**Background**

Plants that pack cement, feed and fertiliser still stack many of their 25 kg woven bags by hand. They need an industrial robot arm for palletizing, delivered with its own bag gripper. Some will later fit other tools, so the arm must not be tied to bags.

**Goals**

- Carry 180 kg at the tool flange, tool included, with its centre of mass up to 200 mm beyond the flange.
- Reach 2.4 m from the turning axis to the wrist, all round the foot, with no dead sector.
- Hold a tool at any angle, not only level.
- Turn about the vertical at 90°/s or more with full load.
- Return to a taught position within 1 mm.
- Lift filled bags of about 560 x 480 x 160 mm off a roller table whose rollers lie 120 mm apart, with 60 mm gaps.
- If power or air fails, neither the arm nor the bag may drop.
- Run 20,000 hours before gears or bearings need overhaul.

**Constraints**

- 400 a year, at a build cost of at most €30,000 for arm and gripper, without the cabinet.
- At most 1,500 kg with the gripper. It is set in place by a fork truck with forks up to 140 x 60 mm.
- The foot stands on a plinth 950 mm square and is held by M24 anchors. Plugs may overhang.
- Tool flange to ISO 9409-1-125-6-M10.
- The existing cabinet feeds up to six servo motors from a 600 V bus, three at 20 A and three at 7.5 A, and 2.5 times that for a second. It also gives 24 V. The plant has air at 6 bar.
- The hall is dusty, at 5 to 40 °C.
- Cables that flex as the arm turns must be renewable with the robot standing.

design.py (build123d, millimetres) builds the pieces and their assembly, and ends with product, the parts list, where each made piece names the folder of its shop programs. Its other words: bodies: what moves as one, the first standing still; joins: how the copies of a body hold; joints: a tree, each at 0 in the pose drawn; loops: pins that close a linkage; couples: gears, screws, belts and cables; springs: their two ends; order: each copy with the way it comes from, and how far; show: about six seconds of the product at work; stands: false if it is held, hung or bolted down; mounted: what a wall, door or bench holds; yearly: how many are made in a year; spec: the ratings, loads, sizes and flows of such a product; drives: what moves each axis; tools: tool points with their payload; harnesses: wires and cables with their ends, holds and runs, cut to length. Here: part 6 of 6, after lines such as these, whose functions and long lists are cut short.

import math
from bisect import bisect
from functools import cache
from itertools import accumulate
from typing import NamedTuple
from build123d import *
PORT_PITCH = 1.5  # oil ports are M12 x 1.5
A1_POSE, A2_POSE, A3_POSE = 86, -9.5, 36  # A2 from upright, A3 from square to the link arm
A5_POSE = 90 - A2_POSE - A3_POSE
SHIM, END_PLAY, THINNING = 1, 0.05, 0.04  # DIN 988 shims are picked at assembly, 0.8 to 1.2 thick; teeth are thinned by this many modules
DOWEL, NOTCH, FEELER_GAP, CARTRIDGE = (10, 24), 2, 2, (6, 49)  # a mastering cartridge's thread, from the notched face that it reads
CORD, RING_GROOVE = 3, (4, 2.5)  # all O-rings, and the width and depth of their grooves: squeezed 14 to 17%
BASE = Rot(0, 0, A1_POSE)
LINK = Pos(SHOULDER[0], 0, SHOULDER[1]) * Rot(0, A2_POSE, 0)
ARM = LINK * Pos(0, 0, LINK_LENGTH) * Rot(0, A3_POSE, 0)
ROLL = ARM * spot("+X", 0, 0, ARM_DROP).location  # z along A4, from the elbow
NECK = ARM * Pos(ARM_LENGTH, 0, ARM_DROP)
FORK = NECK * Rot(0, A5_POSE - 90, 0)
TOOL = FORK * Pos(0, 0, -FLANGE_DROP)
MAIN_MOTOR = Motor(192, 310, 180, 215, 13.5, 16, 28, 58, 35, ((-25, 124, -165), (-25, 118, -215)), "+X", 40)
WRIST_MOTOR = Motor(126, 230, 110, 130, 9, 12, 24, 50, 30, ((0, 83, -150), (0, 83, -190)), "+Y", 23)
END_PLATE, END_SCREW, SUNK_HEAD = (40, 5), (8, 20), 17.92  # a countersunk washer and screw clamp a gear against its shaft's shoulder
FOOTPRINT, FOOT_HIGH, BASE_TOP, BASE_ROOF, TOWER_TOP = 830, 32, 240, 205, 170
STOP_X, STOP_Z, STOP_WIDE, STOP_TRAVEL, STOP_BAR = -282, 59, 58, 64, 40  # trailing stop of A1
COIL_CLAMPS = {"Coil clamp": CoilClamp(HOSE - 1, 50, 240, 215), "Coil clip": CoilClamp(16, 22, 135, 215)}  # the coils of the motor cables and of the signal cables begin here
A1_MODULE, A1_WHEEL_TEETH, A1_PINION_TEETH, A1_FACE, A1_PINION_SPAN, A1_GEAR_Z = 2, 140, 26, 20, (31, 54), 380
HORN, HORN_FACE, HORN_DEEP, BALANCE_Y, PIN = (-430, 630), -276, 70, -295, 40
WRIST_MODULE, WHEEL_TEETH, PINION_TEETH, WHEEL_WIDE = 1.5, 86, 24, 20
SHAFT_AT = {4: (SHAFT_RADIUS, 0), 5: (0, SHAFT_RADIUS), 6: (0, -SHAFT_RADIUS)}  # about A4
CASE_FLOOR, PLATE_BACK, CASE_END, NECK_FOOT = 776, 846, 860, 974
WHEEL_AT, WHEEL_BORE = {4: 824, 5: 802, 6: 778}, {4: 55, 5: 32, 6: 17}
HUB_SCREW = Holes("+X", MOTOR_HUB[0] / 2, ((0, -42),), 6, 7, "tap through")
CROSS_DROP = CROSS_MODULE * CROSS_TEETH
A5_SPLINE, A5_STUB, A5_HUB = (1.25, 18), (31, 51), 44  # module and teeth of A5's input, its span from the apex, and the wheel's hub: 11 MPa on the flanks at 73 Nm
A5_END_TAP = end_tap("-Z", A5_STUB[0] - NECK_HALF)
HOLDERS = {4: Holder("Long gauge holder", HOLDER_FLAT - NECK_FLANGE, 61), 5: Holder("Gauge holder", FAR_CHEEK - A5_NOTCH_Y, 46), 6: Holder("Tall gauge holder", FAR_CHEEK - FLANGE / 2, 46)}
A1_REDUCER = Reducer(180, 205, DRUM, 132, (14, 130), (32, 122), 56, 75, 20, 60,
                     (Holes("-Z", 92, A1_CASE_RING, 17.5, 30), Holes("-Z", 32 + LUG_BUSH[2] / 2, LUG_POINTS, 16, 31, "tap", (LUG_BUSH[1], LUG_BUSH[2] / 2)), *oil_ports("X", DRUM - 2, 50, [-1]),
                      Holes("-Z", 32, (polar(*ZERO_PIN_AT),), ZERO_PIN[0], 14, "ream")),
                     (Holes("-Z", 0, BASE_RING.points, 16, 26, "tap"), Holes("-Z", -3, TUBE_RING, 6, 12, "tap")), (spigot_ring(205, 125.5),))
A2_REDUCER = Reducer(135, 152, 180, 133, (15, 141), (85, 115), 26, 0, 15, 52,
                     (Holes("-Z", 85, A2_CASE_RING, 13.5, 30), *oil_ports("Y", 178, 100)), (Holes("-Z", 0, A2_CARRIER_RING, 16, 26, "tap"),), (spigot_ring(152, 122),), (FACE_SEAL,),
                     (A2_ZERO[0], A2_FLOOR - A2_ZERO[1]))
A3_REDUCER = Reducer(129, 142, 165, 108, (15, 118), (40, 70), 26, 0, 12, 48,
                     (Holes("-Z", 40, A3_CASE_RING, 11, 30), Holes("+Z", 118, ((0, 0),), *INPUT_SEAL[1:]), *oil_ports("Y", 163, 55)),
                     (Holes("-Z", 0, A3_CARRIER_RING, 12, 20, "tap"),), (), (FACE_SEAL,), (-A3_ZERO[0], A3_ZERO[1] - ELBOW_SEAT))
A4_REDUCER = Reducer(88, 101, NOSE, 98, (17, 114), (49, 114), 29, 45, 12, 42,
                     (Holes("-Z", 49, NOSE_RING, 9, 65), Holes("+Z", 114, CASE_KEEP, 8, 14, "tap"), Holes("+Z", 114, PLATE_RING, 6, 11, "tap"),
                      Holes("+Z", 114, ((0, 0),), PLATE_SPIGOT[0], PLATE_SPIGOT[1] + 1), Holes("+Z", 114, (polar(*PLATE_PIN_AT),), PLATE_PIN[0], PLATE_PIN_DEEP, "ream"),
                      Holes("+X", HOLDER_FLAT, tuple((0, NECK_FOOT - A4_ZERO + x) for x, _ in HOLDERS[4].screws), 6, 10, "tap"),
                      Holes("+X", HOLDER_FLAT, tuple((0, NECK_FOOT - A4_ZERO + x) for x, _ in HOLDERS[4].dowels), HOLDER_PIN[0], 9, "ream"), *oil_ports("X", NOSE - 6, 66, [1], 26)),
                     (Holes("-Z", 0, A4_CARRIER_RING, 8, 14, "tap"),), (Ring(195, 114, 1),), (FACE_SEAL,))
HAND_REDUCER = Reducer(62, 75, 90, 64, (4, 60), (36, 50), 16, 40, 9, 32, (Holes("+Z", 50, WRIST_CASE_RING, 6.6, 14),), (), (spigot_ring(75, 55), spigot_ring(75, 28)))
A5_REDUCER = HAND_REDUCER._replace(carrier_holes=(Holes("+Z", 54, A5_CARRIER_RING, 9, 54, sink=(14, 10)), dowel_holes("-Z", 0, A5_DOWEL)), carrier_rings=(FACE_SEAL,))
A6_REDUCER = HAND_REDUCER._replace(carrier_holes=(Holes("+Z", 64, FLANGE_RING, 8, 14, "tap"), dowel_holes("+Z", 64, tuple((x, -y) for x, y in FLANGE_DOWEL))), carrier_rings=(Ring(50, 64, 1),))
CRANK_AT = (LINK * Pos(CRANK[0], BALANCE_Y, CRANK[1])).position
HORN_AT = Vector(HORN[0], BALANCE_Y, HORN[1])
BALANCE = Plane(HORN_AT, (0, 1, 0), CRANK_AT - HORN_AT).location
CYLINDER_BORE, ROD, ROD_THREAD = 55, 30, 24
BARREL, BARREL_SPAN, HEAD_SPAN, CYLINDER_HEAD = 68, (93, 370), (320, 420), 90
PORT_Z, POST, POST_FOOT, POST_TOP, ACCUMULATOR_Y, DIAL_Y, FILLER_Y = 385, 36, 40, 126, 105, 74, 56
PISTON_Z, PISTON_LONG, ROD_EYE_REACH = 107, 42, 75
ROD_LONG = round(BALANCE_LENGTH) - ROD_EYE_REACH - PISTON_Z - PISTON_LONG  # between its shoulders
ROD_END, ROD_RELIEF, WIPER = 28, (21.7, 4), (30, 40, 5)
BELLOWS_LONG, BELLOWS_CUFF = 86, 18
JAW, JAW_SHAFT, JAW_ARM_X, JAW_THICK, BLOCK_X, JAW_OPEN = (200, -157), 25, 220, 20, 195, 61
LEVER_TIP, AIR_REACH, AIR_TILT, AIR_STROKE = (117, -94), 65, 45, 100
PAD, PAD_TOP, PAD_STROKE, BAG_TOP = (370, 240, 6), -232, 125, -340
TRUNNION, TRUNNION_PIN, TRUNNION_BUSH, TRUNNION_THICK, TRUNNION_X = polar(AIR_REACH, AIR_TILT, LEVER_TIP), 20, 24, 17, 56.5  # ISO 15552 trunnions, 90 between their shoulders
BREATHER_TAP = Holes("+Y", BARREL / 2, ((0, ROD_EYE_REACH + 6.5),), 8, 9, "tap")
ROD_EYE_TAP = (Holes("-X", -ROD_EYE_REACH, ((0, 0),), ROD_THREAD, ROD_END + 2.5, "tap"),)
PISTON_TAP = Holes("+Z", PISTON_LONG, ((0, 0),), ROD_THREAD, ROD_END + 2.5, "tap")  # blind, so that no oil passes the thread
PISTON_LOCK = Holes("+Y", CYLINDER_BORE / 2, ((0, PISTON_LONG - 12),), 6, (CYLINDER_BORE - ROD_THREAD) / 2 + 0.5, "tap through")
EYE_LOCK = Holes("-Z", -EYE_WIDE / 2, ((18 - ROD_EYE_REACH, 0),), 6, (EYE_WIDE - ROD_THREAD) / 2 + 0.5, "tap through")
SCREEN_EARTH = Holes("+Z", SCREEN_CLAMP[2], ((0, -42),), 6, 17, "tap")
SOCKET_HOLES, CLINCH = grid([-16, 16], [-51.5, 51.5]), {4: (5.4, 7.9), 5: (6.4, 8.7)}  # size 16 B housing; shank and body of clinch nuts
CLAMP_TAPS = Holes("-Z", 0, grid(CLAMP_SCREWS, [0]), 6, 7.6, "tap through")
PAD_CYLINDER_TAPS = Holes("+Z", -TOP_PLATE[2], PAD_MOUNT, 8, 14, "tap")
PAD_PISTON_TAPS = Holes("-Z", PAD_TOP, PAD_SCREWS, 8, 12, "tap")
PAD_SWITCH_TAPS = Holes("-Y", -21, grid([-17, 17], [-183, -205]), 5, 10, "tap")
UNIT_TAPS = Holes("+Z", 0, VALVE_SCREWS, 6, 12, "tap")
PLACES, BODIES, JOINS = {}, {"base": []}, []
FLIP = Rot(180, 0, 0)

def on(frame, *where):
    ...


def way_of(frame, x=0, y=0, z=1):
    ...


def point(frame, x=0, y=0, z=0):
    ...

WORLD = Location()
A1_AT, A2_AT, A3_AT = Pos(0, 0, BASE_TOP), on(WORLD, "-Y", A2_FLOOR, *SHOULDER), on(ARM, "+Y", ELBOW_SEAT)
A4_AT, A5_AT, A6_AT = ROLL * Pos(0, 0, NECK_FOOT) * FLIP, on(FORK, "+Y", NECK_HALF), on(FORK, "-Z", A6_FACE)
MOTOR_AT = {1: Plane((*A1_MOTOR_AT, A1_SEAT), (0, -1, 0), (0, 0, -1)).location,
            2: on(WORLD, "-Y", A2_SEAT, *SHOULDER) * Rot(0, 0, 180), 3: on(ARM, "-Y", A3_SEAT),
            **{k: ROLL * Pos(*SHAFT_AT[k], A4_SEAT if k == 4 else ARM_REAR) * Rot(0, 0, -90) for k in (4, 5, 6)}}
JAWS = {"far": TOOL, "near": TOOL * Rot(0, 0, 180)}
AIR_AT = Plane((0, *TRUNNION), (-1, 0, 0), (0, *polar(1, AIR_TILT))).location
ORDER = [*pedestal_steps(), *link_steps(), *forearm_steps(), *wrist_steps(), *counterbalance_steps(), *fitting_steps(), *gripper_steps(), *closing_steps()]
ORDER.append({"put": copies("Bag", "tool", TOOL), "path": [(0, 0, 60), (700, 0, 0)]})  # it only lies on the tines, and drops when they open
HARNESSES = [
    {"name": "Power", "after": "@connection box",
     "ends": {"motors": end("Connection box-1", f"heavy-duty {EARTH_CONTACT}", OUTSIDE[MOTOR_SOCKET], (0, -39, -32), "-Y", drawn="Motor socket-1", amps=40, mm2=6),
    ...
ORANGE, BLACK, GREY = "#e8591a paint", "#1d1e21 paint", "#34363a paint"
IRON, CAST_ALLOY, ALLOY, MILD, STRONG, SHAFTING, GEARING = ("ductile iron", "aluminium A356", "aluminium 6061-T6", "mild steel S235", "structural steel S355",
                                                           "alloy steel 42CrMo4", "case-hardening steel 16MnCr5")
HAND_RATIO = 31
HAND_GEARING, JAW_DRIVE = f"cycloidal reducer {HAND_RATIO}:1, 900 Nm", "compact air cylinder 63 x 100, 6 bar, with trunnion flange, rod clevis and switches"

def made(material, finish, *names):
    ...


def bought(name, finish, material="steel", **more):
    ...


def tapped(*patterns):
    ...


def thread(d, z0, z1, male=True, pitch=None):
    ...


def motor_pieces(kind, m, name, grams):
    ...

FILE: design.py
def reducer_pieces(kind, g, name, **carriers):
    return {f"{kind} reducer case": bought(name, ORANGE, threads=tapped(*g.case_holes)),
            **{f"{axis} reducer carrier": bought(name, ORANGE if axis == "A4" else "steel", threads=tapped(*c.carrier_holes)) for axis, c in (carriers or {kind: g}).items()},
            f"{kind} reducer seal": bought(name, "black rubber", "rubber FKM"), **{f"{kind} reducer {part}": bought(name, "steel") for part in ("input", "bearing", "disc", "crank")}}


def screw_piece(name):
    """Screws of reducers and stops are of class 12.9, the others 10.9; all threads but the oil ports take thread locker."""
    kind, _, size = name.rpartition(" ")
    finish = {"Screw": "blackened steel", "Set screw": "blackened steel", "Painted screw": ORANGE}.get(kind, "zinc steel")
    standard = {"Button screw": "ISO7380", "Set screw": "ISO4026"}.get(kind, "ISO4762")
    return {"bought": f"{standard} {size}", "finish": finish}


def hinge(name, standing, moving, frame, span=None, kind="hinge"):
    return {"name": name, "type": kind, "on": standing, "moves": moving, "at": point(frame), "axis": way_of(frame), **({"range": span} if span else {})}


def shaft_joint(body, standing, frame):
    return hinge(body, standing, body, frame)


def couple(follower, driver, ratio, *between, **more):
    return {"follows": follower, "drive": driver, "ratio": ratio, "between": between, **more}


def drive(joint, fixed, moving, rated, peak, speed, **more):
    return {"joint": joint, "by": [fixed, moving], "rated": rated, "peak": peak, "speed": speed, **more}


def palletize(a1, a2, a3, a6, seconds):
    """A move with the flange kept level."""
    return {"move": {"A1": a1, "A2": a2, "A3": a3, "A4": 0, "A5": -a2 - a3, "A6": a6}, "seconds": seconds}


PIECES = {
    **made(IRON, GREY, "Base"), **made(IRON, ORANGE, "Column", "Link arm", "Wrist neck", "Wrist fork"), **made(CAST_ALLOY, ORANGE, "Forearm", "Wrist cover"),
    **made(ALLOY, ORANGE, "Gear case", "Wrist cap", "Motor plate"), **made(SHAFTING, ORANGE, "Stop lug"), **made(ALLOY, BLACK, "Converter box", "Trunnion block"),
    **made(ALLOY, "aluminium", "Bearing plate", "Top plate", "Beam", "Jaw bar", "Bearing block", "Jaw stop"), **made("foam", "black rubber", "Converter gasket", "Wall gasket", "Lid gasket", "Hatch gasket", "Motor gasket"),
    **made("aluminium 5052-H32", "#dfe4e4 paint", "Side plate"), **made("aluminium 5052-H32", "aluminium", "Pad", "Shaft rest"), **made("aluminium 5052-H32", BLACK, "Converter lid"),
    **made(GEARING, "steel", "A1 wheel", "A1 pinion", "A4 wheel", "A5 wheel", "A6 wheel", "A4 pinion", "A5 pinion", "A6 pinion", "Cross gear"),
    **made(SHAFTING, "steel", "A5 tube", "A6 shaft", "Cross shaft", "Long drive shaft", "Short drive shaft", "Horn pin", "Crank pin", "Tool flange", "Jaw shaft"),
    **made(SHAFTING, "chrome", "Piston rod"), **made("cast iron", "steel", "Piston", "Gland"),
    **made(STRONG, "steel", "Cross sleeve", "Neck sleeve", "Cable tube"), **made(STRONG, "zinc steel", "Crush tube", "Jaw arm", "Jaw lever", *(h.piece for h in HOLDERS.values())), **made(SHAFTING, "zinc steel", "Stop bracket", "Stop slider", "Stop bar"),
    **made(STRONG, BLACK, "Barrel", "Barrel bottom", "Cylinder eye", "Cylinder head", "Gauge post", "Filler post", "Rod eye"),
    **made(STRONG, BLACK, "Horn keeper", "Crank keeper", "Drum bracket", "Horn bracket", "Hose saddle", "Cable carrier"), **made(MILD, BLACK, "Cable stay", "Media bracket"),
    **made(MILD, GREY, "Connection box", "Box floor", "Box wall", "Box lid", "Foot plate", "Hatch cover"), **made(MILD, "zinc steel", "Screen rail"),
    **made("FR4", "green", "Converter board"), **made("stainless steel 304", "stainless steel", "Tine"),  # the tines' bar is cold drawn, to yield at 380 MPa
    **motor_pieces("Main", MAIN_MOTOR, "AC servo motor 600 V, 30 Nm at 20 A, 4200 rpm, 192 flange, with 65 Nm brake and resolver", 27000),
    **motor_pieces("Wrist", WRIST_MOTOR, "AC servo motor 600 V, 11 Nm at 7.5 A, 4500 rpm, 126 flange, with 24 Nm brake and resolver", 12000),
    **reducer_pieces("A1", A1_REDUCER, "hollow cycloidal reducer 37:1, 4900 Nm"), **reducer_pieces("A2", A2_REDUCER, "cycloidal reducer 235:1, 5400 Nm"),
    **reducer_pieces("A3", A3_REDUCER, "cycloidal reducer 211:1, 4900 Nm"), **reducer_pieces("A4", A4_REDUCER, "hollow cycloidal reducer 41:1, 1200 Nm"),
    **reducer_pieces("Hand", HAND_REDUCER, HAND_GEARING, A5=A5_REDUCER, A6=A6_REDUCER),
    "A5 reducer input": bought(HAND_GEARING, "steel", threads=tapped(A5_END_TAP)),
    **{name: screw_piece(name) for name in PLACES if "crew M" in name},
    **{f"6002 {part} ring": {"bought": "BEARING 6002"} for part in ("inner", "outer")},
    **{f"{kind} {part} ring": bought(name, "steel") for part in ("inner", "outer") for kind, name in
       (("6007", "ball bearing 6007, 35x62x14"), ("6911", "sealed ball bearing 6911, 55x80x13"), ("Eye bearing", "sealed roller bearing SL04 5008, 40x68x38"),
        ("NJ203", "cylindrical roller bearing NJ203 E, 17x40x12, C 20 kN"))},
    "Needle bearing": bought("needle bearing HK2010", "steel"),
    "Thrust bearing": bought("needle thrust bearing AXK2035 with two washers AS2035", "steel"),
    "Circlip": bought("circlip DIN 471 35x1.5", "blackened steel", "spring steel", flexible=True),
    "End washer": bought("washer ISO 7094 6.6x22x2", "zinc steel"),
    "Shaft end plate": bought("countersunk shaft end washer 40x5 for M8", "blackened steel"),
    "Shaft end screw": {"bought": "ISO10642 M{}x{}".format(*END_SCREW), "finish": "blackened steel"},
    **{name: bought(f"shim ring DIN 988 {name.split()[1]}x{SHIM}", "steel") for name in PLACES if "Shim" in name},
    "Support ring": bought("support ring DIN 988 S 40x50x2.5", "steel"),
    "Tube seal": bought("lip seal 100x120x12", "black rubber", "rubber FKM"),
    "Pinion seal": bought("lip seal 15x26x7", "black rubber", "rubber FKM"),
    "Rod seal": bought("rod seal 30x40x8, 400 bar", "black rubber", "TPU"),
    "Rod wiper": bought("rod wiper 30x40x5, metal cased", "black rubber", "TPU"),
    "Input seal": bought("lip seal 50x68x8", "black rubber", "rubber FKM"),
    "A1 pinion seal": bought("lip seal 60x75x8", "black rubber", "rubber FKM"),
    "Fork seal": bought("lip seal 55x80x5", "black rubber", "rubber FKM"),
    "Piston seal": bought("piston seal 55x44x4.2, 400 bar", "black rubber", "rubber NBR"),  # a PTFE ring on an O-ring
    **{name: {"bought": f"ORING {name.split()[1]}x{CORD}", "material": "rubber NBR"} for name in PLACES if "O-ring" in name},
    **{f"Clinch nut M{d}": {"bought": f"CLINCH M{d}"} for d in CLINCH},
    "Key 5x5": bought("parallel key DIN 6885 A 5x5x18", "steel"),
    "Key 8x7": bought("parallel key DIN 6885 B 8x7x20", "steel"),
    "Lever key": bought("parallel key DIN 6885 B 8x7x40", "steel"),
    **{name: {"bought": f"ISO2338 {name.split()[1]}"} for name in PLACES if "Dowel" in name},
    "Fitted screw": bought("shoulder screw ISO 7379 10x30", "blackened steel", threads=thread(8, -30, -43)),
    "Clevis pin": bought("shoulder screw ISO 7379 12x40", "blackened steel", threads=thread(10, -40, -56)),
    "Lock nut": {"bought": "ISO7040 M10", "finish": "zinc steel"},
    "Earth screw": {"bought": "ISO4762 M8x20", "finish": "zinc steel"},
    "Earth nut": {"bought": "ISO4032 M8", "finish": "zinc steel"},
    "Mitre pinion": bought("carburised and ground mitre gear, module 3, 24 teeth, bore 35", "steel"),
    "Mitre wheel": bought("carburised and ground mitre gear, module 3, 24 teeth, hub splined {} x {} to order".format(*A5_SPLINE), "steel"),  # no stock bore: the gear maker broaches it before hardening
    "Small mitre gear": bought("carburised and ground mitre gear, module 2.5, 20 teeth, bore 17", "steel"),
    "Motor coupling": bought("flexible disc coupling 60 Nm, 56 across, bores 24 keyed and 27", "blackened steel", threads=tapped(HUB_SCREW)),
    "Wrist coupling": bought("flexible disc coupling 60 Nm, 56 across, bore 27 and splined hub 0.7 x 18", "blackened steel"),
    "Oil plug": bought("short oil plug M12x1.5 with collar and seal", ORANGE, threads=thread(12, 0, -8, pitch=PORT_PITCH)),
    "Buffer": bought("polyurethane stop buffer 44x26 with M8 stud", "white plastic", "TPU", threads=thread(8, 0, -10)),
    "Stop buffer": bought("polyurethane damping ring 46x40x4", "white plastic", "TPU"),
    "Stop pin": bought("hardened dowel ISO 8734 12x55", "steel"),
    "Shear bush": bought("hardened dowel bush 22x16.5x20", "steel"),
    "Accumulator": bought("hydraulic diaphragm accumulator 0.95 l, 330 bar, M18x1.5 with seal", BLACK, threads=thread(18, 0, -12)),
    "Gauge": bought("pressure gauge 63, 400 bar, M12x1.5 with seal", "white plastic", grams=220, threads=thread(12, 0, -9, pitch=PORT_PITCH)),
    "Filling valve": bought("filling valve M12x1.5 with seal and cap", "yellow plastic", grams=70, threads=thread(12, 0, -9, pitch=PORT_PITCH)),
    "Breather": bought("breather M8 with sintered filter and cap", "yellow plastic", "brass", grams=20, threads=thread(8, 0, -7)),
    "Bellows": bought("vented rod bellows 90/30, stroke 240", "black rubber", "rubber CR"),
    "Gland clip": bought("stepless ear clip for 94 to 97, band 7 x 0.6", "blackened steel"),
    "Rod clip": bought("stepless ear clip for 33 to 36, band 7 x 0.6", "blackened steel"),
    "Twin clamp": bought("twin conduit clamp 2 x 43, hinged, with steel base plate", "black plastic", "PA6", threads=tapped(CLAMP_TAPS)),  # the threads are in the steel
    "Twin guide": bought("twin sliding conduit guide 2 x 70, hinged, with steel base plate", "black plastic", "PA6", threads=tapped(CLAMP_TAPS)),
    "Single clamp": bought("conduit clamp 22, split", "black plastic", "PA6"),
    "Clamp insert": bought("slit rubber insert 43/16 for a conduit clamp", "black rubber", "rubber NBR"),
    **{name: bought(f"split cable clamp {s.bore}", "black plastic", "PA6") for name, s in COIL_CLAMPS.items()},
    "Motor socket": bought("modular heavy-duty connector 16 B, 690 V: 9 poles of 40 A, 21 of 10 A and an earth contact, with hood", "#b9bdc2 paint", "aluminium", grams=650),
    "Round socket": bought("M23 panel socket, 12 poles", "nickel", "brass", threads=thread(20, 0, -16, pitch=1.5)),
    "Bus socket": bought("M12 panel socket, 5 poles, A-coded", "nickel", "brass", threads=thread(20, 0, -16, pitch=1.5)),
    "Blanking plug": bought("blanking plug M20x1.5", "grey plastic", "PA6", threads=thread(20, 0, -9, pitch=1.5)),
    "Earth bar": bought("earth terminal bar, 11 ways", "brass", "brass"),
    "Screen clamp": bought("EMC screen clamp 42, split, with contact mesh and earth thread", "aluminium", "aluminium", threads=tapped(SCREEN_EARTH)),
    "Toothed washer": bought("serrated contact washer DIN 6798 A 6.4", "zinc steel"),
    "Clinch stud": {"bought": "STUD M6x16"},
    "Stud nut": {"bought": "ISO4032 M6", "finish": "zinc steel"},
    "Air bulkhead": bought("push-in bulkhead union 8", "nickel", "brass", threads=thread(20, 0, -16, pitch=1.5)),
    "Panel nut": bought("lock nut M20x1.5", "nickel", "brass", threads=thread(20, 0, 4, False, 1.5)),
    "Rating plate": bought("rating plate 80 x 16", "blackened steel"),
    "Mastering cartridge": bought("mastering cartridge M8 with sprung feeler and cap", "blackened steel", threads=thread(8, *CARTRIDGE)),
    "Zero pin": bought("notched pin 12 x 50 for a mastering cartridge", "steel"),
    "Beam cap": bought("profile end cap 40x90", "#2b2e30 plastic", "PA6"),
    "Jaw bush": bought("flanged bush 25x30", "bronze", "sintered bronze"),
    "Trunnion bush": bought("flanged bush 20x24", "bronze", "sintered bronze"),
    "Jaw cylinder": bought(JAW_DRIVE, "#7d8a92 paint", "aluminium", grams=1900),
    "Jaw piston": bought(JAW_DRIVE, "steel", grams=600),
    "Pad cylinder": bought("guided air cylinder 32 x 125, 6 bar", "#b8ad9c paint", "aluminium", grams=2000, threads=tapped(PAD_CYLINDER_TAPS, PAD_SWITCH_TAPS)),
    "Pad piston": bought("guided air cylinder 32 x 125, 6 bar", "steel", grams=1200, threads=tapped(PAD_PISTON_TAPS)),
    "Valve terminal": bought("valve terminal 24 V, three bistable 5/2 valves, with non-return valve, regulator, gauge and pressure switch", "#23272e plastic", "aluminium", grams=1200, threads=tapped(UNIT_TAPS)),
    "Sensor box": bought("sensor distributor box 24 V, with brass inserts", "#cfc3a0 plastic", "PA6", grams=400, threads=tapped(UNIT_TAPS)),
    "Bag": bought("woven bag, filled", "white plastic", "fabric", grams=25000, prop=True),
}
PIECES["Piston rod"]["threads"] = thread(ROD_THREAD, -ROD_RELIEF[1], -ROD_END) + thread(ROD_THREAD, ROD_LONG + ROD_RELIEF[1], ROD_LONG + ROD_END)
PIECES["Piston"]["threads"] = tapped(PISTON_TAP, PISTON_LOCK)

PIECES["Barrel bottom"]["threads"] = thread(ROD_THREAD, ROD_EYE_REACH - ROD_RELIEF[1], ROD_EYE_REACH - ROD_END) + tapped(BREATHER_TAP)
PIECES["Rod eye"]["threads"] = PIECES["Cylinder eye"]["threads"] = tapped(*ROD_EYE_TAP, EYE_LOCK)
SPUR_RATIO = -WHEEL_TEETH / PINION_TEETH

product = {
    "name": "Palletizing robot, 180 kg, with bag gripper",
    "yearly": 400,
    "pieces": PIECES,
    "bodies": BODIES,
    "joins": JOINS,
    "joints": [
        hinge("A1", "base", "column", A1_AT * Pos(0, 0, 70), [A1_POSE - 185, A1_POSE + 185]),
        hinge("A2", "column", "link", on(LINK, "+Y", -140), [-50 - A2_POSE, 85 - A2_POSE]),
        hinge("A3", "link", "arm", on(ARM, "+Y", -150), [-210 - A3_POSE, 65 - A3_POSE]),
        hinge("A4", "arm", "neck", ROLL * Pos(0, 0, 920), [-350, 350]),
        hinge("A5", "neck", "fork", on(NECK, "+Y", 0), [-125 - A5_POSE, 125 - A5_POSE]),
        hinge("A6", "fork", "tool", A6_AT * Pos(0, 0, 32), [-350, 350]),
        shaft_joint("A1 wheel", "column", Pos(0, 0, A1_GEAR_Z)),
        *[shaft_joint(f"A{k} rotor", "column" if k < 3 else "arm", MOTOR_AT[k]) for k in range(1, 7)],
        *[shaft_joint(f"A{k} pinion", "arm", ROLL * Pos(*at, WHEEL_AT[k])) for k, at in SHAFT_AT.items()],
        shaft_joint("A4 wheel", "arm", ROLL * Pos(0, 0, 900)), shaft_joint("A5 tube", "arm", ROLL * Pos(0, 0, 900)), shaft_joint("A6 shaft", "arm", ROLL * Pos(0, 0, CASE_FLOOR)),
        shaft_joint("A5 input", "fork", on(NECK, "+Y", 85)), shaft_joint("upper cross shaft", "fork", on(FORK, "-Y", -64)),
        shaft_joint("lower cross shaft", "fork", on(FORK, "-Y", -64, 0, -CROSS_DROP)), shaft_joint("A6 input", "fork", A6_AT * Pos(0, 0, 32)),
        hinge("cylinder swing", "column", "cylinder", on(WORLD, "+Y", BALANCE_Y, *HORN)),
        hinge("rod travel", "cylinder", "rod", BALANCE * Pos(0, 0, PORT_Z), [-3, 232], "slide"),
        hinge("trailing stop", "base", "stop", on(BASE, "+Y", 0, STOP_X, TOWER_TOP + STOP_Z), [-STOP_TRAVEL, STOP_TRAVEL], "slide"),
        hinge("pad", "tool", "pad", on(TOOL, "-Z", -150), [0, PAD_STROKE], "slide"),
        *[joint for side, at in JAWS.items() for joint in (
            hinge(f"{side} jaw", "tool", f"{side} jaw", on(at, "+X", 0, *JAW), [0, JAW_OPEN]),
            hinge(f"{side} cylinder", "tool", f"{side} cylinder", on(at, "+X", 0, *TRUNNION)),
            hinge(f"{side} piston", f"{side} cylinder", f"{side} piston", at * AIR_AT * FLIP, [-2, AIR_STROKE - 2], "slide"))],
    ],
    "loops": [{"between": ["rod", "link"], "at": tuple(CRANK_AT), "axis": (0, 1, 0)},
              *[{"between": [f"{side} piston", f"{side} jaw"], "at": point(at, 0, *LEVER_TIP), "axis": way_of(at, 1, 0, 0)} for side, at in JAWS.items()]],
    "springs": [{"copy": "Bellows-1", "from": ["cylinder", point(BALANCE, z=HEAD_SPAN[1])], "to": ["rod", point(BALANCE, z=HEAD_SPAN[1] + BELLOWS_LONG)]}],  # it stretches with the rod, and carries nothing
    "couples": [
        couple("A1 wheel", "A1", 37, "A1 reducer input-1", "A1 reducer carrier-1", unit=True),
        couple("A1 rotor", "A1 wheel", A1_WHEEL_TEETH / A1_PINION_TEETH, "A1 pinion-1", "A1 wheel-1"),
        couple("A2 rotor", "A2", 235, "A2 reducer input-1", "A2 reducer case-1", unit=True),
        couple("A3 rotor", "A3", 211, "A3 reducer input-1", "A3 reducer carrier-1", unit=True),
        couple("A4 wheel", "A4", 41, "A4 reducer input-1", "A4 reducer carrier-1", unit=True),
        couple("A4 pinion", "A4 wheel", SPUR_RATIO, "A4 pinion-1", "A4 wheel-1"),
        # The wrist is coupled: the controller adds A4's turn to the A5 and A6 motors, and A5's to the A6 motor. Each couple has only its own axis
        couple("A5 input", "A5", -HAND_RATIO, "A5 reducer input-1", "A5 reducer carrier-1", unit=True),
        couple("A5 tube", "A5 input", 1 - 1 / HAND_RATIO, "Mitre pinion-1", "Mitre wheel-1"),  # the input's turns count from the reducer's case, which turns with the fork
        couple("A5 pinion", "A5 tube", SPUR_RATIO, "A5 pinion-1", "A5 wheel-1"),
        couple("A6 input", "A6", HAND_RATIO, "Hand reducer input-1", "A6 reducer carrier-1", unit=True),
        couple("lower cross shaft", "A6 input", -1, "Small mitre gear-4", "Small mitre gear-2"),
        couple("upper cross shaft", "lower cross shaft", -1, "Cross gear-1", "Cross gear-2"),
        couple("A6 shaft", "upper cross shaft", 1, "Small mitre gear-1", "Small mitre gear-3"),
        couple("A6 pinion", "A6 shaft", SPUR_RATIO, "A6 pinion-1", "A6 wheel-1"),
        *[couple(f"A{k} rotor", f"A{k} pinion", 1, f"Wrist coupling-{k - 3}", f"A{k} pinion-1") for k in SHAFT_AT],  # the splines
    ],
    "drives": [
        *[drive(f"A{k}", f"Main motor housing-{k}", f"Main motor rotor-{k}", *rating, brake=True)
          for k, rating in ((1, (4500, 11000, 105)), (2, (5400, 13500, 107)), (3, (4900, 12000, 114)))],
        drive("A4", "Wrist motor housing-1", "Wrist motor rotor-1", 1200, 2400, 179, brake=True),
        drive("A5", "Wrist motor housing-2", "Wrist motor rotor-2", 900, 1800, 173, brake=True, **{"with": "A4"}),
        drive("A6", "Wrist motor housing-3", "Wrist motor rotor-3", 700, 1000, 242, brake=True, **{"with": "A5"}),  # its mitre gears set the peak; it turns with A4 too
        *[drive(f"{side} jaw", f"Jaw cylinder-{k}", f"Jaw piston-{k}", 110, 135, 150) for k, side in enumerate(JAWS, 1)],
        drive("pad", "Pad cylinder-1", "Pad piston-1", 360, 480, 300),
    ],
    "tools": [{"on": "Tool flange-1", "at": point(TOOL), "payload_kg": 180}],
    "harnesses": HARNESSES,
    "order": ORDER,
    "show": [{"move": {"pad": PAD_TOP - PAD[2] - BAG_TOP}, "seconds": 0.5}, palletize(0, 0, -30, 0, 1), palletize(-65, 20, -35, -90, 1.4), palletize(-82, 40, -20, -180, 1.2),
             {"move": {"far jaw": JAW_OPEN, "near jaw": JAW_OPEN}, "seconds": 0.6}, {"move": {"far jaw": 0, "near jaw": 0, "pad": 0}, "seconds": 0.6},
             palletize(-50, 10, -30, -90, 0.7), {"move": {"A1": -25, "A4": 24, "A6": -45}, "seconds": 0.3}, palletize(-5, 5, -20, -10, 0.3), palletize(0, 0, 0, 0, 0.6)],
    "stands": False,
    "mounted": ["Base-1"],
    "spec": {"grams": 1093000 + 45000,
             "loads": [{"in": "Barrel-1", "bar": 250}, {"on": "Horn pin-1", "newtons": 32500, "way": way_of(BALANCE), "at": tuple(HORN_AT)}]},
}
